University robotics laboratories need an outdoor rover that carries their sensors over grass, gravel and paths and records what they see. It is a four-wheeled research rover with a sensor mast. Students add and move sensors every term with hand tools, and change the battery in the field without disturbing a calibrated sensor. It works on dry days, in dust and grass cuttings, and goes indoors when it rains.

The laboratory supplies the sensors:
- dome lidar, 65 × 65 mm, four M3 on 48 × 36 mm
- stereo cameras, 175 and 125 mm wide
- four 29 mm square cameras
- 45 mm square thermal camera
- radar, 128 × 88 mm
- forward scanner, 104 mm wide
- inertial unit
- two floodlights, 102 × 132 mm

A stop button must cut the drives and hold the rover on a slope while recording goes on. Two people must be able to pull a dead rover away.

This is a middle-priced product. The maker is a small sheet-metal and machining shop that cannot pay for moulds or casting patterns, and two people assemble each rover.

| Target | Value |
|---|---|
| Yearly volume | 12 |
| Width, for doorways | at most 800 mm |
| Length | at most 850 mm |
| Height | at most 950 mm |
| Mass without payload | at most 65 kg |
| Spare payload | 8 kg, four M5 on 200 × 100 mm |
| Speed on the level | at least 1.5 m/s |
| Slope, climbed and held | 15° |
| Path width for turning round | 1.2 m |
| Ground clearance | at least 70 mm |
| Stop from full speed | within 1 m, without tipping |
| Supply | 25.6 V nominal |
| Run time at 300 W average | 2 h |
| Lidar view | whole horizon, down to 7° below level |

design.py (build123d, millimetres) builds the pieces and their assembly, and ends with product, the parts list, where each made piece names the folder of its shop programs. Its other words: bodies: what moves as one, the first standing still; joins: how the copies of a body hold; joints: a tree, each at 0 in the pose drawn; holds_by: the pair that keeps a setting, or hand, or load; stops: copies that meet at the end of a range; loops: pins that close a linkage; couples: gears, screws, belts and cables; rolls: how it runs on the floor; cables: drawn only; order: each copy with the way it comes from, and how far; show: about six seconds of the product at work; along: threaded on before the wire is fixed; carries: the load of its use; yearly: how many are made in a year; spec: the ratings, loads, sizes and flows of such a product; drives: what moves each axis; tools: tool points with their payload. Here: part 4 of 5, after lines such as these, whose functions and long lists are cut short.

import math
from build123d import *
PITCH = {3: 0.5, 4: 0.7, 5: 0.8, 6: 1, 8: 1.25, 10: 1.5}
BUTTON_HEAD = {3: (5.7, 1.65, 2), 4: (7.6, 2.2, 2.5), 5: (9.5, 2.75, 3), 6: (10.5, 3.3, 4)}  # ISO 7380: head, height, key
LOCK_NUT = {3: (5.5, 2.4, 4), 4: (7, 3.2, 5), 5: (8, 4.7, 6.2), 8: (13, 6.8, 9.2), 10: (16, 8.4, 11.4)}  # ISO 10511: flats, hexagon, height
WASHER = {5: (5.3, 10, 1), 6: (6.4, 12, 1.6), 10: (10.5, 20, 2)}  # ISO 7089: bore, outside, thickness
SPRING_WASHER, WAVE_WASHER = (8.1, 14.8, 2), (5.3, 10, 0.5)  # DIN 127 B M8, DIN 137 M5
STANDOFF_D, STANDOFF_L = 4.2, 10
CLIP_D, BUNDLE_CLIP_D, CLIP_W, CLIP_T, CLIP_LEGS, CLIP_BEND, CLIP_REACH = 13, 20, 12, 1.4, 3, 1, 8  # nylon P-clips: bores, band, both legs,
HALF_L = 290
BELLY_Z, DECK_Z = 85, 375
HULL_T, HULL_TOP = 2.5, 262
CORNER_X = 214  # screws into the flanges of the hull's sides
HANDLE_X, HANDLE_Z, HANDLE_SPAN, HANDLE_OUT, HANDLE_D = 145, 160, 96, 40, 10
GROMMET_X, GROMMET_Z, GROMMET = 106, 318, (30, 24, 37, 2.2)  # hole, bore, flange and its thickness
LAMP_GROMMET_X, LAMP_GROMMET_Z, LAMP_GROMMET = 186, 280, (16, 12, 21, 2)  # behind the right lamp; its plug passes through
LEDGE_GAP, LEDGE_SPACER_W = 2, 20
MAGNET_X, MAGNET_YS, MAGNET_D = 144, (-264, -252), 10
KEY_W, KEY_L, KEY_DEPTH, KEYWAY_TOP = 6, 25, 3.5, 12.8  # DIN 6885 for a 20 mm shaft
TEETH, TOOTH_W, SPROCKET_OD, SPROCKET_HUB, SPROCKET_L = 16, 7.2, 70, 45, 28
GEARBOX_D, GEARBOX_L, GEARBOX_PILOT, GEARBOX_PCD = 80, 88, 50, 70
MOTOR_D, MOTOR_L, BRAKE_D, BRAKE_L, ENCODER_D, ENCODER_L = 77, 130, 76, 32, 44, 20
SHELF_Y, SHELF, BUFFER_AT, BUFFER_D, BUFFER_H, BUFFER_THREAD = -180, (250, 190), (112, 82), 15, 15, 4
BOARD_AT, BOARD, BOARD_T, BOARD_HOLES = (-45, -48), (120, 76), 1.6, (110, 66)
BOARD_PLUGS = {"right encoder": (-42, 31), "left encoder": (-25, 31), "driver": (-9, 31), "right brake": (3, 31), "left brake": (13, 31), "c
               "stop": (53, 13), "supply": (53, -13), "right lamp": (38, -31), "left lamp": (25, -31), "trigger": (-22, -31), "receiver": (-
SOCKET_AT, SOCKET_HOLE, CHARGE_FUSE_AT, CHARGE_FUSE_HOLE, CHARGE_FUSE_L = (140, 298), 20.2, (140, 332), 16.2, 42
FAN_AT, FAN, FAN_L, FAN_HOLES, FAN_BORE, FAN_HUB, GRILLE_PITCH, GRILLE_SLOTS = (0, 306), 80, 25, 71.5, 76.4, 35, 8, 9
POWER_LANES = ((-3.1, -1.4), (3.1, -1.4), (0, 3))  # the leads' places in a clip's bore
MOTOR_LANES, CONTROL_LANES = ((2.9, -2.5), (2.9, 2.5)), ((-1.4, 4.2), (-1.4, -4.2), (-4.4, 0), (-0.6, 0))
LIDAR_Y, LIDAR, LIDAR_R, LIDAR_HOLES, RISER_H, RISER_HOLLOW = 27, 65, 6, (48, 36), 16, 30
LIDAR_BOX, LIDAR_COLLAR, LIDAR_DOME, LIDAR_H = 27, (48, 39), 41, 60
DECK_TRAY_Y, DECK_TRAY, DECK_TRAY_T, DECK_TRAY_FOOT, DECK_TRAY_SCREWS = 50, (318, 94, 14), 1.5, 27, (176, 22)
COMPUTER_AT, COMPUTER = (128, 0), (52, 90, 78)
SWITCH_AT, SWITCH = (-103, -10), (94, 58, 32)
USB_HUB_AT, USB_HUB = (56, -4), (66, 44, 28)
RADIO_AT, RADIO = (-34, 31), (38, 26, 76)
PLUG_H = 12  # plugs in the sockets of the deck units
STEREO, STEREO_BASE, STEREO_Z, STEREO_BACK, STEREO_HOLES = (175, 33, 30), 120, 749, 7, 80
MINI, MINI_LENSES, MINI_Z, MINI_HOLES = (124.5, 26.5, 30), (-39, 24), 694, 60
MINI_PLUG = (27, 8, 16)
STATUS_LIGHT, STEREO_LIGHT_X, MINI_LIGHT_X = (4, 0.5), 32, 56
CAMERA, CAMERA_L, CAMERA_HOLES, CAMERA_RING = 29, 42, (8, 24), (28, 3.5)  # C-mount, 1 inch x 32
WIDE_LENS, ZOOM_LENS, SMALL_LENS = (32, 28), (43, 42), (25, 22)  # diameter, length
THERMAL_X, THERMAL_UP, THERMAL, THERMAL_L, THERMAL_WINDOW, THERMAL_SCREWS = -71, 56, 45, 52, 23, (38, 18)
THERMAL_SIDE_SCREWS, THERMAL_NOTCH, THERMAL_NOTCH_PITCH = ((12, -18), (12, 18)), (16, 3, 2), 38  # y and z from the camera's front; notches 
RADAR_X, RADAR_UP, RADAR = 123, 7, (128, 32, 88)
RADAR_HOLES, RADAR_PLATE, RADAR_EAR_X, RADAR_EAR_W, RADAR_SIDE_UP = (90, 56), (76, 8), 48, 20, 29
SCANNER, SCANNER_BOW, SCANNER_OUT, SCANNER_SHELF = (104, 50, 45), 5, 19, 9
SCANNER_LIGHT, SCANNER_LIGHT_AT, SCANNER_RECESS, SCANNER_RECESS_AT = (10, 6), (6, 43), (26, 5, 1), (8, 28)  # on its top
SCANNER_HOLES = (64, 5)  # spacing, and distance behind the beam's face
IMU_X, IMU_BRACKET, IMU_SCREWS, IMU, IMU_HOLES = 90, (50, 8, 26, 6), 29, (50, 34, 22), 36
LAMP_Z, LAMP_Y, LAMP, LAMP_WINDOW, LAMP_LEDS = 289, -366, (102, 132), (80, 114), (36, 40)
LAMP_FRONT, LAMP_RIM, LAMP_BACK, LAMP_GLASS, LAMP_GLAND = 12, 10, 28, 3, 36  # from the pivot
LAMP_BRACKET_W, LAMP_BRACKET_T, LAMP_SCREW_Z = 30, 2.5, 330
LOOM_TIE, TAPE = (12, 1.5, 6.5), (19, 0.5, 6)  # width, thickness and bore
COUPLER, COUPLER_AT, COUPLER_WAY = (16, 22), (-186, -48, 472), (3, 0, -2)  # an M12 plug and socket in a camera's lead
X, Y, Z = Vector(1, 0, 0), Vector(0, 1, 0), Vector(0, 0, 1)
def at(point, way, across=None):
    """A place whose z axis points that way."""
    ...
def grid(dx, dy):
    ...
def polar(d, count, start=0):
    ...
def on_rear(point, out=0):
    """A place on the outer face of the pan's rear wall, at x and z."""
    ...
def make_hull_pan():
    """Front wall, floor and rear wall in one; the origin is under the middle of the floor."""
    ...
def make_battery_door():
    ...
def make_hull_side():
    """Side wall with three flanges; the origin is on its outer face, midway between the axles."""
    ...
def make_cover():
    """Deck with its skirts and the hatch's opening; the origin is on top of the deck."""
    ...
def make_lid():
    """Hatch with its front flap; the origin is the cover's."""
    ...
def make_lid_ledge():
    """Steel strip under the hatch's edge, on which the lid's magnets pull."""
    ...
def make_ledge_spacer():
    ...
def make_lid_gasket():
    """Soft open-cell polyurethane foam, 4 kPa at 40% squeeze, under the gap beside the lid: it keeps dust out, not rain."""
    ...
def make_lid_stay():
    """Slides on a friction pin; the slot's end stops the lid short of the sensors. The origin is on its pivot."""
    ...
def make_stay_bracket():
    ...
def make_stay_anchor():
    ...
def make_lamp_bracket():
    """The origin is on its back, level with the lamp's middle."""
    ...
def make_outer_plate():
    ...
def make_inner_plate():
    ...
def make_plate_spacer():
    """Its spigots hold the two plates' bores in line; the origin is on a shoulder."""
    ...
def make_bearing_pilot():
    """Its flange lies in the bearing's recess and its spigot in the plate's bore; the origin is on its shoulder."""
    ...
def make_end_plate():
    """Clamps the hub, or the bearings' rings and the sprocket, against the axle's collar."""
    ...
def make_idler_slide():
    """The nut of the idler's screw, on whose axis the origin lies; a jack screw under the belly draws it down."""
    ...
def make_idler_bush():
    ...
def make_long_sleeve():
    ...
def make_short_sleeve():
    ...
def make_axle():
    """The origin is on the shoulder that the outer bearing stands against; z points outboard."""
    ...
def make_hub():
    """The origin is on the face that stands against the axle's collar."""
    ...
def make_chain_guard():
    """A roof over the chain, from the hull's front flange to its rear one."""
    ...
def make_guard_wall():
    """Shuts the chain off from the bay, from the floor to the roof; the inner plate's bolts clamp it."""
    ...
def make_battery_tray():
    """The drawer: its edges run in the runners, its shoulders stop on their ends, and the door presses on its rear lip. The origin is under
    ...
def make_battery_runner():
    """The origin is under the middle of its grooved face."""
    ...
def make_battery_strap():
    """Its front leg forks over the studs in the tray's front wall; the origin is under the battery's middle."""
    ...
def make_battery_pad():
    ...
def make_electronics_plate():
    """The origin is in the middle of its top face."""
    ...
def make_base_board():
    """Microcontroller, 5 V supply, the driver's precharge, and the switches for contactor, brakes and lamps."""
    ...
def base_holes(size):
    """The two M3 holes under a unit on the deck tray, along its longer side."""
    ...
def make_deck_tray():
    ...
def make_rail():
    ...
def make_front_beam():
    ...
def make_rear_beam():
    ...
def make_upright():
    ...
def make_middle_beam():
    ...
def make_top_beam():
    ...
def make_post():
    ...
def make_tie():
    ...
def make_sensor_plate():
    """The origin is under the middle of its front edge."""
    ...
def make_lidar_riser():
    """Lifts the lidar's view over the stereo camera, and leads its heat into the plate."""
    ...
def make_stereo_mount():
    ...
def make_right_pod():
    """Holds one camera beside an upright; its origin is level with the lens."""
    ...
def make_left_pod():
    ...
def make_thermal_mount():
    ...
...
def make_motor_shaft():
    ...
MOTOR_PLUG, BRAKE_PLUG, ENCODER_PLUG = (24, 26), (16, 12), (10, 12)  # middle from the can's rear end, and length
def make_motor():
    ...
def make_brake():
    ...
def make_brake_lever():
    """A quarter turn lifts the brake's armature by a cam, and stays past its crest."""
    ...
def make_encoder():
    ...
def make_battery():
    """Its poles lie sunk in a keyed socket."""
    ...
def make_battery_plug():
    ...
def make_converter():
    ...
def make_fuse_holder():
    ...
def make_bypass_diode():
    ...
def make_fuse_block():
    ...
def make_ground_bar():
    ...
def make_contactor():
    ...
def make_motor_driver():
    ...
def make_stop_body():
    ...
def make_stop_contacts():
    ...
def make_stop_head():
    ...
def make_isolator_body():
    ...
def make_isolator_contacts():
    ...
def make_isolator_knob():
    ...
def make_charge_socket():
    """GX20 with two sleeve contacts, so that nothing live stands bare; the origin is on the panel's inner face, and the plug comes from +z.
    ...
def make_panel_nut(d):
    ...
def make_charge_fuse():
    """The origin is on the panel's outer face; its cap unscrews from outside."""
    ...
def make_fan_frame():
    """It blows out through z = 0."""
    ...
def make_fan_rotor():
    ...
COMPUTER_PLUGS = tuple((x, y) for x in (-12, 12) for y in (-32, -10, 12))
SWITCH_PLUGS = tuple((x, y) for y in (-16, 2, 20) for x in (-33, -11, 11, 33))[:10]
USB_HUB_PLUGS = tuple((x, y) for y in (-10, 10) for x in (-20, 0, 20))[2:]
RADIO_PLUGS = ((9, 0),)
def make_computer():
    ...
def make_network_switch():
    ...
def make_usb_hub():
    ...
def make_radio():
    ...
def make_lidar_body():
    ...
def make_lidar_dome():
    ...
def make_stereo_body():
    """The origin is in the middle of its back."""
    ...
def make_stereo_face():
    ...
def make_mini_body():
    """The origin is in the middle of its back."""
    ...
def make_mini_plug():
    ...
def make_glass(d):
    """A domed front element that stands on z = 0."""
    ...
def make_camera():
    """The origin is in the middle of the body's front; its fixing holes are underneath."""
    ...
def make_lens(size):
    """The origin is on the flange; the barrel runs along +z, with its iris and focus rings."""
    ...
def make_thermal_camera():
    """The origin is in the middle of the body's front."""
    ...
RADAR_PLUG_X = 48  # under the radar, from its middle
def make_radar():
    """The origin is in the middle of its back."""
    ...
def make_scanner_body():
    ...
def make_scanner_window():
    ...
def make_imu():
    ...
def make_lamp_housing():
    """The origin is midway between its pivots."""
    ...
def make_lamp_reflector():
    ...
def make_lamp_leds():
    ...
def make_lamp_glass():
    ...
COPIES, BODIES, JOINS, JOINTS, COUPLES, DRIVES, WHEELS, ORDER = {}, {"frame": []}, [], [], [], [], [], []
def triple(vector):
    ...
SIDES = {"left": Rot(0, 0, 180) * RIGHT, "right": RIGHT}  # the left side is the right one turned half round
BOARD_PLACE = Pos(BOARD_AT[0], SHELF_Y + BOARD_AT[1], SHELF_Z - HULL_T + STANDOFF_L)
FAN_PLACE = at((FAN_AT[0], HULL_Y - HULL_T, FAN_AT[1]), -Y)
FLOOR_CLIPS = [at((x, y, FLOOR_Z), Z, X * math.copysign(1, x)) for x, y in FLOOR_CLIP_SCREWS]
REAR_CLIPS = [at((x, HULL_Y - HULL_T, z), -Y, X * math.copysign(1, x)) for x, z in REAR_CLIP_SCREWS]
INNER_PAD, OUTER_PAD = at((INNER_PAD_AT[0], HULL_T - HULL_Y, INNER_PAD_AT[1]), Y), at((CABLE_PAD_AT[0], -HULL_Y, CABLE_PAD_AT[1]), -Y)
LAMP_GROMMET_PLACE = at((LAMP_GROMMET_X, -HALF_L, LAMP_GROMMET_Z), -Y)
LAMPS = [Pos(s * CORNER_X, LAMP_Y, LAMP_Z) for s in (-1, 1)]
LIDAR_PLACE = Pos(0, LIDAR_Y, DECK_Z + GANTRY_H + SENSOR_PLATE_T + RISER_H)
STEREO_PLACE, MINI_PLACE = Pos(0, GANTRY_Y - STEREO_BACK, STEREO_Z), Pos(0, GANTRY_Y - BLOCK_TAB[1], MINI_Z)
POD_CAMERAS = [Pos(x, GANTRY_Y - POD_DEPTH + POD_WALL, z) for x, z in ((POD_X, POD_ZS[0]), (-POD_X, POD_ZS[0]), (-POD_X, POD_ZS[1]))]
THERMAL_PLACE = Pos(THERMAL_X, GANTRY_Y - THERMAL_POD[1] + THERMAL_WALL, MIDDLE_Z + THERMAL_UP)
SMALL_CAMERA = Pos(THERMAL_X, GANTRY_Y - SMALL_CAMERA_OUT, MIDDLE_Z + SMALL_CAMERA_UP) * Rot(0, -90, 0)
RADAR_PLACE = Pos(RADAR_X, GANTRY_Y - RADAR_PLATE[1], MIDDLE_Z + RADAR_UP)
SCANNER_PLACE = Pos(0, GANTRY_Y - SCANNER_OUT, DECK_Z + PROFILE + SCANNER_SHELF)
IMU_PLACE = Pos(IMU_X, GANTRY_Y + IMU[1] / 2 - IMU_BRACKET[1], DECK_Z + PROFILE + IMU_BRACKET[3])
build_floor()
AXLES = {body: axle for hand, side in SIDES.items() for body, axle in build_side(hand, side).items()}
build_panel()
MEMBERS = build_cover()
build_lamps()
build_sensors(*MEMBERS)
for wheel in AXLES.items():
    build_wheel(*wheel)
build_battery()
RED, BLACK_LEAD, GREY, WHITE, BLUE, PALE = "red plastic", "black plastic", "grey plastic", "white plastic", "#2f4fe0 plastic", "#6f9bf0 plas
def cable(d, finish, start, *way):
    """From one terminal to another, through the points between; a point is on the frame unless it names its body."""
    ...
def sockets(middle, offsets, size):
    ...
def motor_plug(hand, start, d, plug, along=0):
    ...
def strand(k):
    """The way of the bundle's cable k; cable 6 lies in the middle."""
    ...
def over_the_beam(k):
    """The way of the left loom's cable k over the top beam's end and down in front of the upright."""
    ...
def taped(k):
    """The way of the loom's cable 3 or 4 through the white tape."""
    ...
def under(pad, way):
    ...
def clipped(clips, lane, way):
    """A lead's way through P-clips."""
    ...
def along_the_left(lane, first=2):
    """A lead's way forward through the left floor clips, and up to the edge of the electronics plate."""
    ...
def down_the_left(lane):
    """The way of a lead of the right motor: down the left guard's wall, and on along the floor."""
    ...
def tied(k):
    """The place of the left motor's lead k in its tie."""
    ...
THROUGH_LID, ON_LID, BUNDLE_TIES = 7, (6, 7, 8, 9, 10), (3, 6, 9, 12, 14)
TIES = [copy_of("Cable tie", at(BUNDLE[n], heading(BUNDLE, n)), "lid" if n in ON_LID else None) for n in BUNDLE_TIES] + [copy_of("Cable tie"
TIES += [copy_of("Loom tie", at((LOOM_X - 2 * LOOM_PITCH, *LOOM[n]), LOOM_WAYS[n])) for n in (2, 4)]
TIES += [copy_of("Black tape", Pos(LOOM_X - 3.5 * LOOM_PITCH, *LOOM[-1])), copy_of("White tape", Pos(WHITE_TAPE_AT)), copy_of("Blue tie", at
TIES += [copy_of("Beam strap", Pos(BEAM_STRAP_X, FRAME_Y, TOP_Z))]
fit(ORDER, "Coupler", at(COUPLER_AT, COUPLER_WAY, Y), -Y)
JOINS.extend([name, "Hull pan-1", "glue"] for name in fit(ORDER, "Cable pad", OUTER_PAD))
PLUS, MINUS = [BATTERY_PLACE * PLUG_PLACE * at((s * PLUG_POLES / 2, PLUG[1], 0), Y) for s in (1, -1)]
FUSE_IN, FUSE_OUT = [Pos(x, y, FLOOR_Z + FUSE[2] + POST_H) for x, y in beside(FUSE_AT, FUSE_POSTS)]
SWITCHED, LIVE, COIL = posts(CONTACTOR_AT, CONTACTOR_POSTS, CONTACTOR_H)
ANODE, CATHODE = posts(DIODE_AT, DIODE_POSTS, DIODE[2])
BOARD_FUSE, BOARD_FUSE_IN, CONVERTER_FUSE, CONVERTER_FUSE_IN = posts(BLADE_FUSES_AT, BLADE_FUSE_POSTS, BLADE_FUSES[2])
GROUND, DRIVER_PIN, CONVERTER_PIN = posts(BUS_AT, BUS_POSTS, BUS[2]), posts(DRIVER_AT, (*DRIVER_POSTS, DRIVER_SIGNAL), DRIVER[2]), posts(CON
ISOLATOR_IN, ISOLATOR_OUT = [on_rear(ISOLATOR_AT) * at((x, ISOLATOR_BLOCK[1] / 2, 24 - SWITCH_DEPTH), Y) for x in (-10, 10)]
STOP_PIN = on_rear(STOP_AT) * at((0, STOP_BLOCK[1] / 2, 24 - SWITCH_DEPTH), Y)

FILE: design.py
CHARGE_PIN = [on_rear(SOCKET_AT, -HULL_T) * at((x, 0, -13), -Z) for x in (4, -4)]
CHARGE_FUSE_PIN = [on_rear(CHARGE_FUSE_AT) * at(point, way) for point, way in (((0, 0, -CHARGE_FUSE_L), -Z), ((-6.5, 0, 8 - CHARGE_FUSE_L), -X))]
FAN_PIN = FAN_PLACE * at((-FAN / 2, -FAN / 4, FAN_L / 2), -X)
BOARD_PIN = {name: BOARD_PLACE * Pos(x, y, BOARD_T) for name, (x, y) in BOARD_PLUGS.items()}
MOTOR_PIN = {hand: [motor_plug(hand, GEARBOX_L + MOTOR_L, MOTOR_D, MOTOR_PLUG, z) for z in (-6, 6)] for hand in SIDES}
BRAKE_PIN = {hand: motor_plug(hand, GEARBOX_L + MOTOR_L + BRAKE_L, BRAKE_D, BRAKE_PLUG) for hand in SIDES}
ENCODER_PIN = {hand: motor_plug(hand, GEARBOX_L + MOTOR_L + BRAKE_L + ENCODER_L, ENCODER_D, ENCODER_PLUG) for hand in SIDES}
COMPUTER_PIN, SWITCH_PIN = sockets(COMPUTER_AT, COMPUTER_PLUGS, COMPUTER), sockets(SWITCH_AT, SWITCH_PLUGS, SWITCH)
USB_PIN, RADIO_PIN = sockets(USB_HUB_AT, USB_HUB_PLUGS, USB_HUB), sockets(RADIO_AT, RADIO_PLUGS, RADIO)[0]
CAMERA_PIN = [camera * at((0, CAMERA_L + PLUG_H, 0), Y) for camera in (*POD_CAMERAS, SMALL_CAMERA)]
LIDAR_PIN = [LIDAR_PLACE * at((x, LIDAR / 2 + 16, LIDAR_BOX / 2), Y) for x in (-3, 3.5)]
COUPLER_PIN = [at(COUPLER_AT, COUPLER_WAY, Y) * at(Z * (s * COUPLER[1] / 2), Z * s) for s in (-1, 1)]
LAMP_PIN = [lamp * at((0, LAMP_GLAND, -20), Y) for lamp in LAMPS]
SWITCH_CASE = at((SWITCH_AT[0] + 28, DECK_TRAY_Y + SWITCH_AT[1] - SWITCH[1] / 2, DECK_Z + DECK_TRAY[2] + SWITCH[2] - 6), -Y)
HULL_BOND = at((-CORNER_X - BUTTON_HEAD[5][0] / 2, -HALF_L - LAMP_BRACKET_T - 2, LAMP_SCREW_Z), -X)

# Rails:  25.6 V from the battery's plug, through the 80 A fuse beside it and the isolator; 36 A rated and 72 A peak on 10 mm2 leads.
#         25.6 V behind the contactor, to the motor driver only. The bypass diode across the contactor, on 4 mm2 leads, takes braking current back to the battery when it is open.
#         25.6 V behind a 15 A blade fuse, on 2.5 mm2 leads: converter (8 A).
#         25.6 V behind a 7.5 A blade fuse, on 1 mm2 leads: base board (3 A), which feeds contactor coil, brakes, precharge, lamps, fan and its 5 V 0.5 A regulator.
#         29.2 V 10 A from the charge socket, through the 15 A panel fuse and the main fuse to the battery.
#         12 V 15 A from the converter: computer with radar (5 A); network switch with scanner and cameras, and the lidar on its outlet (4 A).
#         5 V 3 A from the computer through the USB hub: stereo cameras and inertial unit.
# Motors: one driver channel each (32 A, 64 A peak), two 6 mm2 leads. The base board gives the driver its orders on a serial line, and reads both currents back;
# it holds each to 18 A over a minute, and stops the rover when a winding's thermistor, wired in the encoder's lead, reads 110 C.
# It holds the rover to 1.3 m/s unless the computer reports, from the inertial unit, a slope under 5 degrees.
# Brakes and contactor: low-side switches on the base board, with zener clamps that drop them fast. The stop button lies in their supply and in the driver's
# enable line, and so cuts the drives twice. The board also drops them when the radio's stop switch is thrown, or radio and computer fall silent.
# Precharge: the board fills the driver's capacitors through 33 ohms and the bus lead, and closes the contactor at 90% of the battery's voltage.
# It reads the bus on the same lead, and does not start if that has stayed up after a stop: the contactor has then welded.
# Fan: on the base board's 25.6 V; it draws air from the side vents over motors and battery.
# Encoders and radio receiver: inputs of the base board, 5 V. The board talks to the computer by USB; its trigger goes to
# the computer, and from there to the right camera.
# Lidar, scanner, thermal camera and four cameras: ports of the network switch. Radar: the computer's PoE port.
# The battery's, the charger's and the motors' circuits are single cores, red and black; the other leads are sheathed, with two cores or more.
# Only the bundle and the lamps' leads go to the cover; they are unplugged from board and converter through the hatch.
CABLES = [
    # power
    cable(6, RED, PLUS, (76, 263, 188), (102, 260, 181), (118, 235, 158), FUSE_IN),
    cable(6, RED, FUSE_OUT, (122, 263, 170), *clipped(REAR_CLIPS[1:], POWER_LANES[0], Z), ISOLATOR_IN),
    cable(6, RED, ISOLATOR_OUT, *clipped(REAR_CLIPS[1:], POWER_LANES[1], -Z), (137, 272, 175), (143, 252, 124), (140, 212, 99), *clipped(FLOOR_CLIPS[:2:-1], POWER_LANES[1], -Y),
          (128, -78, 116), (116, -135, 188), (86, -192, 218), (59, -217, 202), LIVE),
    cable(6, RED, SWITCHED, (18, -204, 198), (-20, -158, 206), (-45, -122, 178), DRIVER_PIN[3]),
    cable(4, RED, SWITCHED, (42, -236, 190), (72, -242, 180), ANODE),
    cable(4, RED, LIVE, (69, -216, 182), (84, -210, 163), CATHODE),
    cable(6, BLACK_LEAD, MINUS, (55, 266, 177), (80, 270, 150), (102, 250, 129), (112, 205, 112), *clipped(FLOOR_CLIPS[:2:-1], POWER_LANES[0], -Y), (120, -80, 116), (114, -112, 155), (111, -146, 160), GROUND[2]),
    cable(6, BLACK_LEAD, GROUND[1], (98, -172, 168), (40, -150, 195), (-20, -132, 214), (-55, -116, 186), DRIVER_PIN[2]),
    cable(3, RED, LIVE, (58, -203, 182), (66, -178, 163), CONVERTER_FUSE_IN),
    cable(3, RED, CONVERTER_FUSE, (44, -142, 172), CONVERTER_PIN[1]),
    cable(3, BLACK_LEAD, GROUND[0], (100, -186, 152), (60, -136, 162), (30, -122, 162), CONVERTER_PIN[0]),
    cable(3, RED, CHARGE_PIN[0], (144, 240, 300), (142, 224, 316), CHARGE_FUSE_PIN[0]),
    cable(3, RED, CHARGE_FUSE_PIN[1], (122, 246, 334), (110, 228, 312), (96, 232, 276), (90, 250, 264), ISOLATOR_IN),
    cable(3, BLACK_LEAD, CHARGE_PIN[1], (134, 254, 290), (130, 259, 266), *clipped(REAR_CLIPS[1:], POWER_LANES[2], -Z), (134, 264, 178), (138, 240, 126), (136, 200, 105), *clipped(FLOOR_CLIPS[:2:-1], POWER_LANES[2], -Y),
          (122, -72, 118), (115, -108, 164), (111, -150, 168), GROUND[2]),
    # motors, brakes and encoders
    *[cable(5, finish, MOTOR_PIN["left"][1 - k], (14 + 12 * k, -130, 350), (2 + 10 * k, -163, 330), tied(1 - k), (-24 + 11 * k, -136, 196), DRIVER_PIN[4 + k]) for k, finish in enumerate((RED, BLACK_LEAD))],
    *[cable(5, finish, MOTOR_PIN["right"][k], (-55 + 8 * k, 116 - 8 * k, 352 + 8 * k), (-116, 116 - 8 * k, 346), *down_the_left(MOTOR_LANES[k]), (-125, -98 + 7 * k, 150 + 10 * k), (-102 + 8 * k, -112 + 4 * k, 168 + 14 * k), DRIVER_PIN[k])
      for k, finish in enumerate((RED, BLACK_LEAD))],
    cable(4, GREY, BRAKE_PIN["left"], (54, -132, 350), (16, -170, 326), tied(3), (-20, -188, 180), BOARD_PIN["left brake"]),
    cable(4, GREY, ENCODER_PIN["left"], (82, -134, 346), (50, -162, 350), (6, -178, 322), tied(2), (-48, -190, 190), BOARD_PIN["left encoder"]),
    cable(4, GREY, BRAKE_PIN["right"], (-82, 102, 346), (-122, 100, 332), *down_the_left(CONTROL_LANES[0]), (-114, -122, 142), (-98, -172, 160), (-62, -198, 158), BOARD_PIN["right brake"]),
    cable(4, GREY, ENCODER_PIN["right"], (-104, 119, 328), (-128, 122, 320), *down_the_left(CONTROL_LANES[1]), (-121, -124, 132), (-112, -170, 146), (-92, -193, 140), BOARD_PIN["right encoder"]),
    # control
    cable(2.5, RED, LIVE, (48, -202, 182), (44, -178, 163), BOARD_FUSE_IN),
    cable(2.5, RED, BOARD_PIN["supply"] * Pos(0, -2), (10, -240, 150), (15, -206, 172), (27, -177, 158), BOARD_FUSE),
    cable(2.5, BLACK_LEAD, BOARD_PIN["supply"] * Pos(0, 2), (22, -246, 136), (62, -268, 136), (102, -240, 150), (109, -206, 150), GROUND[0]),
    cable(3, GREY, BOARD_PIN["coil"], (-16, -197, 160), (6, -196, 186), (32, -205, 184), COIL),
    cable(2.5, RED, BOARD_PIN["bus"], (-6, -204, 160), (14, -218, 182), SWITCHED),
    cable(3, GREY, BOARD_PIN["driver"], (-54, -194, 148), (-55, -178, 162), DRIVER_PIN[6]),
    cable(4, GREY, STOP_PIN, *clipped(REAR_CLIPS[:1], CONTROL_LANES[2], -Z), (-120, 266, 160), (-120, 224, 108), *along_the_left(CONTROL_LANES[2]), (-108, -122, 139), (-88, -168, 168), (-52, -210, 172), (-4, -218, 152), BOARD_PIN["stop"]),
    cable(3, BLACK_LEAD, FAN_PIN, (-76, 280, 276), (-114, 281, 260), *clipped(REAR_CLIPS[:1], CONTROL_LANES[3], -Z), (-125, 266, 160), (-125, 224, 108), *along_the_left(CONTROL_LANES[3]),
          (-116, -123, 136), (-96, -164, 150), (-50, -178, 170), (-10, -186, 150), BOARD_PIN["fan"]),
    # the bundle: 12 V to computer and network switch, trigger, USB and receiver
    cable(6, BLACK_LEAD, CONVERTER_PIN[2], (46, -160, 190), (16, -212, 214), (-24, -260, 206), *strand(6), (258, -72, 478), (268, -66, 539), (270, -42, 580), (243, -14, 570), (212, 4, 534), (170, 18, 520), COMPUTER_PIN[1]),
    cable(6, BLACK_LEAD, CONVERTER_PIN[3], (64, -154, 200), (36, -214, 224), (-10, -270, 208), *strand(4), (266, -66, 452), (290, -45, 482), (280, -3, 481), (238, 12, 444), (190, 60, 450), (160, 85, 500), (60, 94, 500), (-25, 100, 488), (-78, 78, 474), SWITCH_PIN[9]),
    cable(5, PALE, BOARD_PIN["trigger"], (-50, -268, 176), *strand(2), (205, -62, 436), (160, -46, 446), (126, -38, 476), (117, -6, 504), COMPUTER_PIN[0]),
    cable(5, WHITE, BOARD_PIN["usb"], (-94, -256, 162), (-52, -279, 200), *strand(3), (226, -48, 442), (205, 20, 470), (180, 55, 512), COMPUTER_PIN[5]),
    cable(5, WHITE, BOARD_PIN["receiver"], (-62, -256, 184), *strand(1), (228, -45, 420), (200, 45, 432), (172, 82, 470), (110, 82, 526), (5, 78, 526), RADIO_PIN),
    # lamps; the left one's lead is not tied in, and its own loop slides out through the grommet as the lid opens
    cable(5, BLUE, BOARD_PIN["left lamp"], (-12, -262, 166), (-18, -264, 226), strand(5)[0], (-30, -272, 320), (-22, -270, 356), (24, -270, 358), (40, -270, 320), (32, -266, 220), (40, -264, 160), (98, -268, 158), (110, -260, 210), (80, -230, 258), (88, -238, 298),
          strand(5)[THROUGH_LID], ["lid", [97, -312, 300]], ["lid", [80, -305, 264]], (56, -297, 232), *under(OUTER_PAD, -X), (-95, -295, 225), (-160, -297, 230), (-200, -304, 252), LAMP_PIN[0]),
    cable(5, BLACK_LEAD, BOARD_PIN["right lamp"], (0, -268, 166), (28, -280, 206), *under(INNER_PAD, X), (136, -270, 232), (166, -256, 264), ["frame", triple(LAMP_GROMMET_PLACE.position + Y), [0, -1, 0]], LAMP_PIN[1]),
    # bonds the network switch's case to the hull
    cable(4, PALE, SWITCH_CASE, (-88, -20, 424), (-120, -56, 434), (-175, -56, 440), (-213, -76, 426), (-235, -122, 389), (-237, -230, 377), (-238, -278, 364), (-240, -293, 342), HULL_BOND),
    # the left loom: lidar, three cameras and the thermal camera
    cable(6, BLUE, LIDAR_PIN[0], (-14, 102, 745), (-50, 82, 700), (-150, 40, 690), *over_the_beam(0), (-180, -52, 577), (-198, -52, 519), (-247, -56, 475), (-257, -56, 428), (-228, -52, 412), (-173, -46, 421), (-118, -36, 456), (-96, 4, 466), SWITCH_PIN[2]),
    cable(6, BLUE, CAMERA_PIN[1], (-145, 24, 680), (-172, 32, 697), *over_the_beam(1), (-188, -50, 580), (-206, -50, 524), (-254, -48, 480), (-264, -48, 426), (-230, -44, 412), (-173, -40, 414), (-105, -36, 446), (-74, 4, 464), SWITCH_PIN[3]),
    cable(6, BLUE, CAMERA_PIN[3], (-90, 30, 662), (-160, 44, 678), *over_the_beam(2), (-199, -46, 594), (-203, -42, 530), (-180, -44, 482), (-138, -34, 474), (-118, 2, 472), SWITCH_PIN[1]),
    cable(6, BLUE, CAMERA_PIN[2], (-150, 26, 618), (-188, 32, 665), *over_the_beam(3), (-208, -46, 594), taped(3), (-210, -46, 504), COUPLER_PIN[0]),
    cable(6, BLUE, COUPLER_PIN[1], (-150, -38, 458), (-137, 0, 466), SWITCH_PIN[0]),
    cable(6, BLUE, THERMAL_PLACE * at((0, THERMAL_L + PLUG_H, 0), Y), (-92, 36, 612), (-175, 46, 635), (-203, 36, 685), *over_the_beam(4), (-215, -46, 594), taped(4), (-216, -34, 508), (-198, -4, 484), (-162, 28, 478), SWITCH_PIN[4]),
    # the other sensors
    cable(5, BLACK_LEAD, STEREO_PLACE * at((-50, 0, 3), Y), (-56, 30, 752), (-72, 58, 740), (-140, 58, 722), (-218, 42, 728), (-260, 22, 690), (-283, 10, 615), (-276, 0, 529), (-236, 5, 482), (-150, 72, 490), (0, 58, 480), USB_PIN[1]),
    cable(5, BLACK_LEAD, LIDAR_PIN[1], (-6, 112, 742), (-50, 96, 690), (-150, 64, 690), (-220, 40, 686), (-255, 20, 638), (-256, 20, 598), (-229, 22, 556), (-185, 45, 530), (-145, 66, 480), SWITCH_PIN[8]),
    cable(4, WHITE, MINI_PLACE * at((MINI[0] / 2 + 6, -MINI[1] / 2, 2 - MINI_PLUG[2] / 2), -Z), (67, -35, 640), (74, 0, 606), (80, 42, 575), (80, 54, 500), USB_PIN[3]),
    cable(5, BLACK_LEAD, CAMERA_PIN[0], (112, 26, 684), (56, 22, 668), (40, 20, 620), (38, 24, 560), (10, 40, 492), (-48, 42, 474), SWITCH_PIN[7]),
    cable(5, BLACK_LEAD, SCANNER_PLACE * at((0, SCANNER[1] + PLUG_H, SCANNER[2] / 2), Y), (-12, 38, 446), (-50, 48, 470), (-80, 44, 466), SWITCH_PIN[6]),

    cable(5, BLACK_LEAD, RADAR_PLACE * at((RADAR_PLUG_X, -RADAR[1] / 3, -RADAR[2] / 2 - 6), -Z), (186, -46, 470), (212, -26, 452), (208, 4, 488), (170, 36, 518), COMPUTER_PIN[3]),
    cable(3, BLACK_LEAD, IMU_PLACE * Pos(-10, 0, IMU[2] + PLUG_H), (79, -8, 470), (77, 22, 466), USB_PIN[0]),
    cable(5, BLUE, COMPUTER_PIN[2], (98, 40, 512), (20, 30, 505), (-90, 40, 482), SWITCH_PIN[5]),
    cable(4, BLACK_LEAD, COMPUTER_PIN[4], (100, 62, 505), (68, 58, 478), USB_PIN[2]),
    cable(3, BLACK_LEAD, CAMERA_PIN[0] * Pos(4, 2), (139, 10, 664), (150, 10, 632), (174, 10, 616), (218, 10, 588), (256, 10, 530), (258, 12, 486), (224, 16, 474), (186, 8, 492), (140, 8, 514), COMPUTER_PIN[0]),
]


# ================================================================ the pieces
def made(folder, material, finish, **more):
    return {"folder": folder, "material": material, "finish": finish, **more}


def bought(name, material, finish, grams, threads=(), **more):
    return {"bought": name, "material": material, "finish": finish, "grams": grams, **({"threads": list(threads)} if threads else {}), **more}


def tapped(d, points, way, depth, pitch=None, male=False):
    """Threads of a bought unit that start at points and run that way."""
    return [{"male": male, "d": d, "pitch": pitch or PITCH[d], "from": triple(p), "to": triple(Vector(p) + way * depth)} for p in points]


SHEET, BAR, EXTRUSION, STEEL, STAINLESS = "aluminium 5052-H32", "aluminium 6061-T6", "aluminium 6063-T6", "mild steel S235", "stainless steel 304"
BLACK, ORANGE, DARK = "#1b1c22 paint", "#ff6a1e paint", "#17171b plastic"
BEARING = "flange bearing unit UCFL204 with a 50.8 centring recess, sealed, with grub screws"
GEARMOTOR = "DC gear motor 24 V 350 W 18 A, planetary 25:1, 120 rpm, with thermistor, encoder and 1.0 N m spring brake with hand release"
BATTERY_UNIT = "LiFePO4 battery 25.6 V 30 Ah, with 100 A BMS protection, thermistor, and keyed SB50 socket and plug"
FAN_UNIT = "axial fan 80 x 80 x 25, 24 V 2.4 W, 64 m3/h"
CHARGE_FUSE = "panel fuse holder with 15 A fuse, 6.3 x 32, with nut"
IDLER = "idler sprocket 08B-1, 16 teeth, on a sealed ball bearing"
WHEEL = "turf wheel 13 x 5.00-6, tyre on a steel rim, four bolts on 100"
HINGE = "piano hinge 25 x 0.8, 300 long"
STOP = "emergency stop button 22 mm, 40 mm head, twist release, 1 NC, 24 V 6 A"
ISOLATOR = "battery isolator switch 48 V 100 A"
SOCKET = "charge socket GX20, 2 female contacts, 29.2 V 10 A, with nut"
LAMP_UNIT = "LED floodlight 24 V 20 W with driver"
LIDAR_UNIT, SCANNER_UNIT = "dome lidar 360 degrees, 12 V 6.5 W, Ethernet", "forward laser scanner, PoE 8 W"
STEREO_UNIT, MINI_UNIT = "stereo camera, 120 mm baseline, USB 3, 5 V 2 W", "stereo camera, 63 mm baseline, USB 3, 5 V 2 W, with its plug"
THERMAL_UNIT = "thermal camera 640 x 512, PoE 3 W"
BARREL, FIXING_RING = [tapped(22, [(0, 0, -HULL_T)], -Z, 13 - HULL_T, 1.5, male) for male in (True, False)]
LENSES = {"Wide": ("C-mount lens 6 mm", 70), "Zoom": ("C-mount lens 12 to 36 mm", 130), "Small": ("C-mount lens 16 mm", 40)}
STANDARDS = {"Button screw": "ISO7380", "Cap screw": "ISO4762", "Hex bolt": "ISO4017", "Set screw": "ISO4026", "Lock nut": "ISO10511", "Washer": "ISO7089", "Wave washer": "DIN137", "Clinch nut": "CLINCH", "Standoff": "STANDOFF"}

PIECES = {
    "Hull pan": made("hull_pan", SHEET, BLACK),
    "Hull side": made("hull_side", SHEET, BLACK),
    "Cover": made("cover", SHEET, ORANGE),
    "Lid": made("lid", SHEET, ORANGE),
    "Battery door": made("battery_door", SHEET, BLACK),
    "Lid ledge": made("lid_ledge", "galvanised steel DX51D", "zinc steel"),
    "Ledge spacer": made("ledge_spacer", SHEET, "aluminium"),
    "Lid gasket": made("lid_gasket", "foam", "black rubber"),
    "Lid stay": made("lid_stay", STAINLESS, "stainless steel"),
    "Stay bracket": made("stay_bracket", STAINLESS, "stainless steel"),
    "Stay anchor": made("stay_anchor", STAINLESS, "stainless steel"),
    "Lamp bracket": made("lamp_bracket", STEEL, BLACK),
    "Outer plate": made("outer_plate", BAR, "aluminium"),
    "Inner plate": made("inner_plate", BAR, "aluminium"),
    "Plate spacer": made("plate_spacer", BAR, "aluminium"),
    "Bearing pilot": made("bearing_pilot", BAR, "aluminium"),
    "End plate": made("end_plate", STEEL, "zinc steel"),
    "Idler slide": made("idler_slide", BAR, "aluminium"),
    "Idler bush": made("idler_bush", BAR, "aluminium"),
    "Long sleeve": made("long_sleeve", "steel C45", "zinc steel"),
    "Short sleeve": made("short_sleeve", "steel C45", "zinc steel"),
    "Axle": made("axle", "steel C45", "zinc steel"),
    "Hub": made("hub", BAR, "aluminium"),
    "Chain guard": made("chain_guard", SHEET, "aluminium"),
    "Guard wall": made("guard_wall", SHEET, "aluminium"),
    "Battery runner": made("battery_runner", "acetal (POM)", "white plastic"),
    "Battery tray": made("battery_tray", SHEET, "aluminium"),
    "Battery strap": made("battery_strap", SHEET, "aluminium"),
    "Battery pad": made("battery_pad", "foam", "black rubber"),
    "Electronics plate": made("electronics_plate", SHEET, "aluminium"),
    "Base board": made("base_board", "FR4", "green plastic"),
    "Deck tray": made("deck_tray", SHEET, BLACK),
    **{name: made(name.lower().replace(" ", "_"), EXTRUSION, "aluminium") for name in ("Rail", "Front beam", "Rear beam", "Upright", "Middle beam", "Top beam", "Post", "Tie")},
    "Sensor plate": made("sensor_plate", BAR, BLACK),
    "Lidar riser": made("lidar_riser", BAR, "aluminium"),
    **{name: made(name.lower().replace(" ", "_"), "PA12", DARK) for name in ("Stereo mount", "Right pod", "Left pod", "Thermal mount", "Radar mount", "Scanner bracket")},
    "IMU bracket": made("imu_bracket", "PA12", "#ff6a1e plastic"),
    "Cable reel": made("cable_reel", "PA12", "#ff6a1e plastic"),

    **{name: {"bought": f"{STANDARDS[kind]} {size}", "finish": "zinc steel"} for name in COPIES for kind, _, size in [name.rpartition(" ")] if kind in STANDARDS},
    **{f"Stud {size}": {"bought": f"STUD {size}", "finish": ORANGE} for size in ("M3x10", "M3x12")},
    "Nylon washer M5": {"bought": "NYLON M5"},
    "Magnet": {"bought": "MAGNET 10x2"},
    "Stud M5x12": {"bought": "STUD M5x12", "finish": "zinc steel"},
    "Flange bolt M8x70": bought("hex flange bolt M8 x 70, class 8.8, DIN 6921", "steel", "zinc steel", 35, tapped(8, [(0, 0, -48)], -Z, 22, male=True)),
    "Flange nut M8": bought("hex flange nut M8 with nylon insert, class 8, DIN 6926", "steel", "zinc steel", 8, tapped(8, [(0, 0, 0)], Z, LOCK_NUT[8][2])),
    "Thumb screw": bought("knurled thumb screw M5 x 10, with collar, head 20 x 11.5", "stainless steel 303", "stainless steel", 15.4, tapped(5, [(0, 0, 0)], -Z, 10, male=True)),
    "Handle": bought("bow handle 10 mm, 96 between centres, M5", "aluminium", BLACK, 33, tapped(5, [(s * HANDLE_SPAN / 2, 0) for s in (-1, 1)], Z, 12)),
    "Cable clip": bought("nylon P-clip 13 mm, 12 wide, M5, black", "PA6", "black plastic", 1.4),
    "Bundle clip": bought("nylon P-clip 20 mm, 12 wide, M5, black", "PA6", "black plastic", 1.9),
    "Blind grommet": bought("blind rubber grommet for a 30 mm hole, 2.5 mm panel", "rubber", "black rubber", 3.5, flexible=True),
    "Spring washer": bought("spring lock washer M8, DIN 127 B, 8.1 x 14.8 x 2", "steel", "zinc steel", 1.6),
    "Key": bought("parallel key DIN 6885 A 6 x 6 x 25", "steel C45", "steel", 7),
    **{f"Slot nut M{d}": bought(f"T-slot nut M{d} for 30 mm profile, slot 8, drop-in with sprung ball", "steel", "zinc steel", 6, tapped(d, [(0, 0, 1.5)], -Z, 6)) for d in (4, 5, 6)},
    "Corner bracket": bought("cast corner bracket 35 x 35 x 28 for 30 mm profile", "aluminium A380", "aluminium", 24),
    "End cap": bought("end cap for 30 x 30 profile", "PA6", "black plastic", 4),
    "Fixed leaf": bought(HINGE, "stainless steel 304", "stainless steel", 32),
    "Moving leaf": bought(HINGE, "stainless steel 304", "stainless steel", 27),
    "Grommet": bought("rubber grommet for a 30 mm hole, 30 x 24, 2 mm panel", "rubber", "black rubber", 4.2, flexible=True),
    "Lamp grommet": bought("rubber grommet for a 16 mm hole, 16 x 12, 2 mm panel", "rubber", "black rubber", 1.4, flexible=True),
    "Rubber buffer": bought("rubber buffer 15 x 15, M4 female both ends", "rubber", "black rubber", 6, tapped(4, [(0, 0, 0)], Z, BUFFER_THREAD) + tapped(4, [(0, 0, BUFFER_H)], -Z, BUFFER_THREAD)),
    "Tyre": bought(WHEEL, "rubber", "black rubber", 1500),
    "Rim": bought(WHEEL, "steel", "light grey paint", 850),
    "Bearing housing": bought(BEARING, "cast iron", "#2a4a7a paint", 388),
    "Bearing ring": bought(BEARING, "bearing steel 100Cr6", "steel", 72),
    "Sprocket": bought("sprocket 08B-1, 16 teeth, hardened, bore 20 H7 with keyway", "steel C45", "blackened steel", 300, tapped(6, [(SPROCKET_HUB / 2, 0, SPROCKET_L / 2)], -X, SPROCKET_HUB / 2 - KEYWAY_TOP)),
    "Idler": bought(IDLER, "steel C45", "blackened steel", 170),
    "Idler ring": bought(IDLER, "bearing steel 100Cr6", "steel", 24),
    "Chain": bought("roller chain 08B-1, 90 links with joining link", "steel", "blackened steel", 800),
    "Gearbox": bought(GEARMOTOR, "steel", "steel", 1500, tapped(6, polar(GEARBOX_PCD, 4, 45), -Z, 14)),
    "Motor": bought(GEARMOTOR, "steel", "black paint", 1900),
    "Brake": bought(GEARMOTOR, "steel", "zinc steel", 400),
    "Brake lever": bought(GEARMOTOR, "steel", "red paint", 25),
    "Encoder": bought(GEARMOTOR, "ABS", "black plastic", 60),
    "Motor shaft": bought(GEARMOTOR, "alloy steel 42CrMo4", "steel", 140),
    "Battery": bought(BATTERY_UNIT, "ABS", "#2b2f38 plastic", 6500),
    "Battery plug": bought(BATTERY_UNIT, "PC", "red plastic", 35),
    "Motor driver": bought("two-channel motor driver 24 V, 2 x 32 A, 64 A peak, regenerative, with current limit, enable input and heat sink", "aluminium", "black paint", 125),
    "Converter": bought("DC converter 24 V to 12 V 15 A, potted, with two fused plug-in outlets", "aluminium", "aluminium", 220),
    "Contactor": bought("contactor 100 A, coil 24 V 4 W", "PBT-GF30", "black plastic", 190),
    "Bypass diode": bought("Schottky diode module 100 V 80 A, insulated base", "PBT-GF30", "black plastic", 35),
    "Fan frame": bought(FAN_UNIT, "PBT-GF30", "black plastic", 44),
    "Fan rotor": bought(FAN_UNIT, "PBT-GF30", "dark grey plastic", 30),
    "Charge fuse": bought(CHARGE_FUSE, "PBT-GF30", "black plastic", 14, tapped(16, [(0, 0, -HULL_T)], -Z, 13 - HULL_T, 1, male=True)),
    "Charge fuse nut": bought(CHARGE_FUSE, "PA6", "black plastic", 1, tapped(16, [(0, 0, 0)], Z, 2, 1)),
    "Fuse holder": bought("fuse holder with 80 A MIDI fuse, 32 V", "PA6", "red plastic", 40),
    "Fuse block": bought("fuse block with a 15 A and a 7.5 A blade fuse, 32 V", "PA6", "black plastic", 35),
    "Ground bar": bought("ground bus bar 100 A, three studs", "PA6", "black plastic", 45),
    "Stop body": bought(STOP, "PA6", "yellow plastic", 15, BARREL),
    "Stop head": bought(STOP, "PA6", "red plastic", 15),
    "Stop contacts": bought(STOP, "PA6", "black plastic", 25, FIXING_RING),
    "Isolator body": bought(ISOLATOR, "PA6", "black plastic", 20, BARREL),
    "Isolator knob": bought(ISOLATOR, "PA6", "red plastic", 10),
    "Isolator contacts": bought(ISOLATOR, "PA6", "black plastic", 90, FIXING_RING),
    "Charge socket": bought(SOCKET, "zinc", "nickel", 22, tapped(20, [(0, 0, HULL_T)], Z, 13 - HULL_T, 1, male=True)),
    "Socket nut": bought(SOCKET, "zinc", "nickel", 3, tapped(20, [(0, 0, 0)], Z, 2, 1)),
    "Computer": bought("embedded computer 12 V 40 W with fan and one PoE port", "aluminium", BLACK, 480, tapped(3, base_holes(COMPUTER), Z, 6)),
    "Network switch": bought("eight-port PoE network switch 12 V 45 W, with a 12 V outlet", "steel", "#1d2246 paint", 220, tapped(3, base_holes(SWITCH), Z, 6)),
    "USB hub": bought("USB 3 hub, 5 V 3 A", "aluminium", BLACK, 80, tapped(3, base_holes(USB_HUB), Z, 6)),
    "Radio": bought("radio receiver 2.4 GHz, 5 V 0.5 W, with inner aerial", "ABS", "black plastic", 50, tapped(3, base_holes(RADIO), Z, 6)),
    "Lidar body": bought(LIDAR_UNIT, "aluminium", "#d8d8de paint", 245, tapped(3, grid(*LIDAR_HOLES), Z, 5)),
    "Lidar dome": bought(LIDAR_UNIT, "PC", "#1a2a8a plastic", 20),
    "Stereo body": bought(STEREO_UNIT, "aluminium", "aluminium", 130, tapped(3, [(s * STEREO_HOLES / 2, -STEREO[1] / 2, -STEREO[2] / 2) for s in (-1, 1)], Z, 5)),
    "Stereo face": bought(STEREO_UNIT, "PC", "black plastic", 12),
    "Stereo glass": bought(STEREO_UNIT, "glass", "#2a2440 plastic", 1),
    "Stereo light": bought(STEREO_UNIT, "PC", "#5a8cff plastic", 0.01),
    "Mini light": bought(MINI_UNIT, "PC", "#5a8cff plastic", 0.01),
    "Mini body": bought(MINI_UNIT, "ABS", DARK, 58, tapped(3, [(s * MINI_HOLES / 2, 0, 0) for s in (-1, 1)], -Y, 5)),
    "Mini glass": bought(MINI_UNIT, "glass", "#2a2440 plastic", 1),
    "Mini plug": bought(MINI_UNIT, "PVC", "white plastic", 4),
    "Camera": bought("machine-vision camera 29 x 29, C-mount, PoE 3 W", "aluminium", BLACK, 60, tapped(3, [(0, y, -CAMERA / 2) for y in CAMERA_HOLES], Z, 4.5) + tapped(25.4, [(0, -CAMERA_RING[1], 0)], Y, 2 * CAMERA_RING[1], 0.794)),
    **{f"{kind} lens": bought(name, "aluminium", BLACK, grams, tapped(25.4, [(0, 0, 0)], -Z, 4, 0.794, male=True)) for kind, (name, grams) in LENSES.items()},
    **{f"{kind} glass": bought(name, "glass", "#2a2440 plastic", 3) for kind, (name, _) in LENSES.items()},
    "Thermal camera": bought(THERMAL_UNIT, "aluminium", BLACK, 115, tapped(3, [(x, 0, z) for x, z in grid(*THERMAL_SCREWS)], Y, 5) + tapped(3, [(THERMAL / 2, y, z) for y, z in THERMAL_SIDE_SCREWS], -X, 5)),
    "Thermal window": bought(THERMAL_UNIT, "glass", "#c8b48c paint", 4),
    "Radar": bought("radar 77 GHz, PoE 12 W", "PBT-GF30", "#3a3f52 plastic", 330, tapped(4, [(x, 0, z) for x, z in grid(*RADAR_HOLES)], -Y, 8)),
    "Scanner body": bought(SCANNER_UNIT, "aluminium", "#22243a paint", 270, tapped(4, [(s * SCANNER_HOLES[0] / 2, SCANNER_OUT + SCANNER_HOLES[1]) for s in (-1, 1)], Z, 7)),
    "Scanner window": bought(SCANNER_UNIT, "PC", "#0c0c1c plastic", 25),
    "Scanner light": bought(SCANNER_UNIT, "PC", "red plastic", 0.5),
    "IMU": bought("inertial measuring unit, USB, 5 V 0.6 W", "aluminium", BLACK, 55, tapped(3, [(s * IMU_HOLES / 2, 0) for s in (-1, 1)], Z, 5)),
    "Lamp housing": bought(LAMP_UNIT, "aluminium A380", BLACK, 240, tapped(5, [(0, 0, -LAMP[1] / 2)], Z, 10) + tapped(5, [(0, 0, LAMP[1] / 2)], -Z, 10)),
    "Lamp reflector": bought(LAMP_UNIT, "aluminium", "white paint", 12),
    "Lamp LEDs": bought(LAMP_UNIT, "aluminium", "#f4e9b0 plastic", 6),
    "Lamp glass": bought(LAMP_UNIT, "glass", "clear", 68),
    "Loom tie": bought("hook-and-loop cable tie 12 mm", "PA6", "#b9bdd0 plastic", 1),
    "Blue tie": bought("hook-and-loop cable tie 10 mm, blue", "PA6", "#2f4fe0 plastic", 1),
    "Beam strap": bought("hook-and-loop cable tie 14 mm", "fabric", "black plastic", 1.5),
    **{f"{colour} tape": bought(f"insulating tape 19 mm, {colour.lower()}", "PVC", f"{colour.lower()} plastic", 0.4) for colour in ("Black", "White")},
    "Coupler": bought("inline plug and socket M12, X-coded", "PA6", "black plastic", 6),
    "Cable pad": bought("self-adhesive cable holder 36 x 32", "PVC", "#9a9ec0 plastic", 1),
    "Cable tie": bought("hook-and-loop cable tie 10 mm", "PA6", "black plastic", 1),
}


def copies(piece, shape):
    return [place * shape for place in COPIES[piece]]


if __name__ == "__main__":
    assembly = Compound(children=[
        *copies("Hull pan", make_hull_pan()),  # Hull pan
        *copies("Clinch nut M5", make_clinch_nut(5)),  # Clinch nut M5
        *copies("Stud M5x12", make_pin(5, 12)),  # Stud M5x12
        *copies("Bundle clip", make_cable_clip(BUNDLE_CLIP_D)),  # Bundle clip
        *copies("Cable clip", make_cable_clip(CLIP_D)),  # Cable clip
        *copies("Battery runner", make_battery_runner()),  # Battery runner
        *copies("Button screw M4x12", make_button_screw(4, 12)),  # Button screw M4x12
        *copies("Lock nut M4", make_lock_nut(4)),  # Lock nut M4
        *copies("Battery tray", make_battery_tray()),  # Battery tray
        *copies("Battery", make_battery()),  # Battery
        *copies("Battery plug", make_battery_plug()),  # Battery plug
        *copies("Battery strap", make_battery_strap()),  # Battery strap
        *copies("Battery pad", make_battery_pad()),  # Battery pad
        *copies("Battery door", make_battery_door()),  # Battery door
        *copies("Thumb screw", make_thumb_screw(10)),  # Thumb screw
        *copies("Button screw M5x10", make_button_screw(5, 10)),  # Button screw M5x10
        *copies("Electronics plate", make_electronics_plate()),  # Electronics plate
        *copies("Clinch nut M4", make_clinch_nut(4)),  # Clinch nut M4
        *copies("Standoff M3x10", make_ring(3, STANDOFF_D, STANDOFF_L)),  # Standoff M3x10
        *copies("Motor driver", make_motor_driver()),  # Motor driver
        *copies("Converter", make_converter()),  # Converter
        *copies("Contactor", make_contactor()),  # Contactor
        *copies("Bypass diode", make_bypass_diode()),  # Bypass diode
        *copies("Fuse holder", make_fuse_holder()),  # Fuse holder
        *copies("Fuse block", make_fuse_block()),  # Fuse block
        *copies("Ground bar", make_ground_bar()),  # Ground bar
        *copies("Button screw M4x8", make_button_screw(4, 8)),  # Button screw M4x8
        *copies("Base board", make_base_board()),  # Base board
        *copies("Button screw M3x6", make_button_screw(3, 6)),  # Button screw M3x6
        *copies("Rubber buffer", make_buffer()),  # Rubber buffer
        *copies("Button screw M4x6", make_button_screw(4, 6)),  # Button screw M4x6
        *copies("Hull side", make_hull_side()),  # Hull side
        *copies("Cap screw M5x8", make_cap_screw(5, 8)),  # Cap screw M5x8
        *copies("Blind grommet", make_blind_grommet()),  # Blind grommet
        *copies("Outer plate", make_outer_plate()),  # Outer plate
        *copies("Hex bolt M10x35", make_hex_bolt(10, 35)),  # Hex bolt M10x35
        *copies("Bearing pilot", make_bearing_pilot()),  # Bearing pilot
        *copies("Bearing housing", make_bearing_housing()),  # Bearing housing
        *copies("Bearing ring", make_bearing_ring()),  # Bearing ring
        *copies("Washer M10", make_ring(*WASHER[10])),  # Washer M10
        *copies("Lock nut M10", make_lock_nut(10)),  # Lock nut M10
        *copies("Flange bolt M8x70", make_flange_bolt(70)),  # Flange bolt M8x70
        *copies("Plate spacer", make_plate_spacer()),  # Plate spacer
        *copies("Axle", make_axle()),  # Axle
        *copies("Long sleeve", make_long_sleeve()),  # Long sleeve
        *copies("Key", make_key()),  # Key
        *copies("Sprocket", make_sprocket()),  # Sprocket
        *copies("Set screw M6x10", make_set_screw(6, 10)),  # Set screw M6x10
        *copies("Short sleeve", make_short_sleeve()),  # Short sleeve
        *copies("Inner plate", make_inner_plate()),  # Inner plate
        *copies("Guard wall", make_guard_wall()),  # Guard wall
        *copies("Gearbox", make_gearbox()),  # Gearbox
        *copies("Motor", make_motor()),  # Motor
        *copies("Brake", make_brake()),  # Brake
        *copies("Brake lever", make_brake_lever()),  # Brake lever
        *copies("Encoder", make_encoder()),  # Encoder
        *copies("Motor shaft", make_motor_shaft()),  # Motor shaft
        *copies("Washer M6", make_ring(*WASHER[6])),  # Washer M6
        *copies("Cap screw M6x16", make_cap_screw(6, 16)),  # Cap screw M6x16
        *copies("Idler bush", make_idler_bush()),  # Idler bush
        *copies("Idler", make_idler()),  # Idler
        *copies("Idler ring", make_idler_ring()),  # Idler ring
        *copies("Idler slide", make_idler_slide()),  # Idler slide
        *copies("Cap screw M10x60", make_cap_screw(10, 60)),  # Cap screw M10x60
        *copies("Button screw M6x40", make_button_screw(6, 40)),  # Button screw M6x40
        *copies("Flange nut M8", make_flange_nut()),  # Flange nut M8
        *copies("End plate", make_end_plate()),  # End plate
        *copies("Hex bolt M8x20", make_hex_bolt(8, 20)),  # Hex bolt M8x20
        *copies("Spring washer", make_spring_washer()),  # Spring washer
        *copies("Hex bolt M8x16", make_hex_bolt(8, 16)),  # Hex bolt M8x16
        *copies("Chain", make_chain()),  # Chain
        *copies("Chain guard", make_chain_guard()),  # Chain guard
        *copies("Cover", make_cover()),  # Cover
        *copies("Lamp grommet", make_grommet(*LAMP_GROMMET)),  # Lamp grommet
        *copies("Stud M3x12", make_pin(3, 12)),  # Stud M3x12
        *copies("Ledge spacer", make_ledge_spacer()),  # Ledge spacer
        *copies("Lid ledge", make_lid_ledge()),  # Lid ledge
        *copies("Lid gasket", make_lid_gasket()),  # Lid gasket
        *copies("Stay anchor", make_stay_anchor()),  # Stay anchor
        *copies("Lock nut M3", make_lock_nut(3)),  # Lock nut M3
        *copies("Lid", make_lid()),  # Lid
        *copies("Stud M3x10", make_pin(3, 10)),  # Stud M3x10
        *copies("Grommet", make_grommet(*GROMMET)),  # Grommet
        *copies("Magnet", make_pin(MAGNET_D, LEDGE_GAP)),  # Magnet
        *copies("Stay bracket", make_stay_bracket()),  # Stay bracket
        *copies("Nylon washer M5", make_ring(*WASHER[5])),  # Nylon washer M5
        *copies("Lid stay", make_lid_stay()),  # Lid stay
        *copies("Button screw M5x16", make_button_screw(5, 16)),  # Button screw M5x16
        *copies("Lock nut M5", make_lock_nut(5)),  # Lock nut M5
        *copies("Fixed leaf", make_fixed_leaf()),  # Fixed leaf
        *copies("Moving leaf", make_moving_leaf()),  # Moving leaf
        *copies("Button screw M3x8", make_button_screw(3, 8)),  # Button screw M3x8
        *copies("Washer M5", make_ring(*WASHER[5])),  # Washer M5
        *copies("Wave washer M5", make_ring(*WAVE_WASHER)),  # Wave washer M5
        *copies("Stop body", make_stop_body()),  # Stop body
        *copies("Stop head", make_stop_head()),  # Stop head
        *copies("Stop contacts", make_stop_contacts()),  # Stop contacts
        *copies("Isolator body", make_isolator_body()),  # Isolator body
        *copies("Isolator knob", make_isolator_knob()),  # Isolator knob
        *copies("Isolator contacts", make_isolator_contacts()),  # Isolator contacts
        *copies("Charge socket", make_charge_socket()),  # Charge socket
        *copies("Socket nut", make_panel_nut(20)),  # Socket nut
        *copies("Charge fuse", make_charge_fuse()),  # Charge fuse
        *copies("Charge fuse nut", make_panel_nut(16)),  # Charge fuse nut
        *copies("Fan frame", make_fan_frame()),  # Fan frame
        *copies("Fan rotor", make_fan_rotor()),  # Fan rotor
        *copies("Button screw M4x35", make_button_screw(4, 35)),  # Button screw M4x35
        *copies("Handle", make_handle()),  # Handle
        *copies("Deck tray", make_deck_tray()),  # Deck tray
        *copies("Computer", make_computer()),  # Computer
        *copies("Network switch", make_network_switch()),  # Network switch
        *copies("USB hub", make_usb_hub()),  # USB hub
        *copies("Radio", make_radio()),  # Radio
        *copies("Middle beam", make_middle_beam()),  # Middle beam
        *copies("Upright", make_upright()),  # Upright
        *copies("Cap screw M8x35", make_cap_screw(8, 35)),  # Cap screw M8x35
        *copies("Front beam", make_front_beam()),  # Front beam
        *copies("Top beam", make_top_beam()),  # Top beam
        *copies("End cap", make_end_cap()),  # End cap
        *copies("Rail", make_rail()),  # Rail
        *copies("Corner bracket", make_corner_bracket()),  # Corner bracket
        *copies("Slot nut M6", make_slot_nut(6)),  # Slot nut M6
        *copies("Button screw M6x12", make_button_screw(6, 12)),  # Button screw M6x12
        *copies("Rear beam", make_rear_beam()),  # Rear beam
        *copies("Post", make_post()),  # Post
        *copies("Tie", make_tie()),  # Tie
        *copies("Button screw M6x10", make_button_screw(6, 10)),  # Button screw M6x10
        *copies("Lamp bracket", make_lamp_bracket()),  # Lamp bracket
        *copies("Lamp housing", make_lamp_housing()),  # Lamp housing
        *copies("Lamp reflector", make_lamp_reflector()),  # Lamp reflector
        *copies("Lamp LEDs", make_lamp_leds()),  # Lamp LEDs
        *copies("Lamp glass", make_lamp_glass()),  # Lamp glass
        *copies("Sensor plate", make_sensor_plate()),  # Sensor plate
        *copies("Lidar riser", make_lidar_riser()),  # Lidar riser
        *copies("Lidar body", make_lidar_body()),  # Lidar body
        *copies("Lidar dome", make_lidar_dome()),  # Lidar dome
        *copies("Cap screw M3x25", make_cap_screw(3, 25)),  # Cap screw M3x25
        *copies("Slot nut M5", make_slot_nut(5)),  # Slot nut M5
        *copies("Button screw M5x12", make_button_screw(5, 12)),  # Button screw M5x12
        *copies("Stereo mount", make_stereo_mount()),  # Stereo mount
        *copies("Stereo body", make_stereo_body()),  # Stereo body
        *copies("Stereo face", make_stereo_face()),  # Stereo face
        *copies("Stereo glass", make_glass(14.8)),  # Stereo glass
        *copies("Stereo light", make_pin(*STATUS_LIGHT)),  # Stereo light
        *copies("Mini light", make_pin(*STATUS_LIGHT)),  # Mini light
        *copies("Button screw M3x12", make_button_screw(3, 12)),  # Button screw M3x12
        *copies("Mini body", make_mini_body()),  # Mini body
        *copies("Mini glass", make_glass(14.8)),  # Mini glass
        *copies("Mini plug", make_mini_plug()),  # Mini plug
        *copies("Cap screw M5x35", make_cap_screw(5, 35)),  # Cap screw M5x35
        *copies("Right pod", make_right_pod()),  # Right pod
        *copies("Camera", make_camera()),  # Camera
        *copies("Wide lens", make_lens(WIDE_LENS)),  # Wide lens
        *copies("Wide glass", make_glass(WIDE_LENS[0] - 8.2)),  # Wide glass
        *copies("Left pod", make_left_pod()),  # Left pod
        *copies("Zoom lens", make_lens(ZOOM_LENS)),  # Zoom lens
        *copies("Zoom glass", make_glass(ZOOM_LENS[0] - 8.2)),  # Zoom glass
        *copies("Thermal mount", make_thermal_mount()),  # Thermal mount
        *copies("Thermal camera", make_thermal_camera()),  # Thermal camera
        *copies("Thermal window", make_glass(THERMAL_WINDOW)),  # Thermal window
        *copies("Small lens", make_lens(SMALL_LENS)),  # Small lens
        *copies("Small glass", make_glass(SMALL_LENS[0] - 8.2)),  # Small glass
        *copies("Radar mount", make_radar_mount()),  # Radar mount
        *copies("Radar", make_radar()),  # Radar
        *copies("Cap screw M4x10", make_cap_screw(4, 10)),  # Cap screw M4x10
        *copies("Scanner bracket", make_scanner_bracket()),  # Scanner bracket
        *copies("Scanner body", make_scanner_body()),  # Scanner body
        *copies("Scanner window", make_scanner_window()),  # Scanner window
        *copies("Scanner light", make_pin(*SCANNER_LIGHT)),  # Scanner light
        *copies("IMU bracket", make_imu_bracket()),  # IMU bracket
        *copies("IMU", make_imu()),  # IMU
        *copies("Slot nut M4", make_slot_nut(4)),  # Slot nut M4
        *copies("Set screw M5x8", make_set_screw(5, 8)),  # Set screw M5x8
        *copies("Cable reel", make_cable_reel()),  # Cable reel
        *copies("Hub", make_hub()),  # Hub
        *copies("Tyre", make_tyre()),  # Tyre
        *copies("Rim", make_rim()),  # Rim
        *copies("Cable tie", make_cable_tie()),  # Cable tie
        *copies("Blue tie", make_cable_tie()),  # Blue tie
        *copies("Loom tie", make_loom_tie(5, *LOOM_TIE)),  # Loom tie
        *copies("Black tape", make_loom_tie(2, *TAPE)),  # Black tape
        *copies("White tape", make_loom_tie(2, *TAPE)),  # White tape
        *copies("Beam strap", make_beam_strap()),  # Beam strap
        *copies("Coupler", make_coupler()),  # Coupler
        *copies("Cable pad", make_cable_pad()),  # Cable pad
    ])
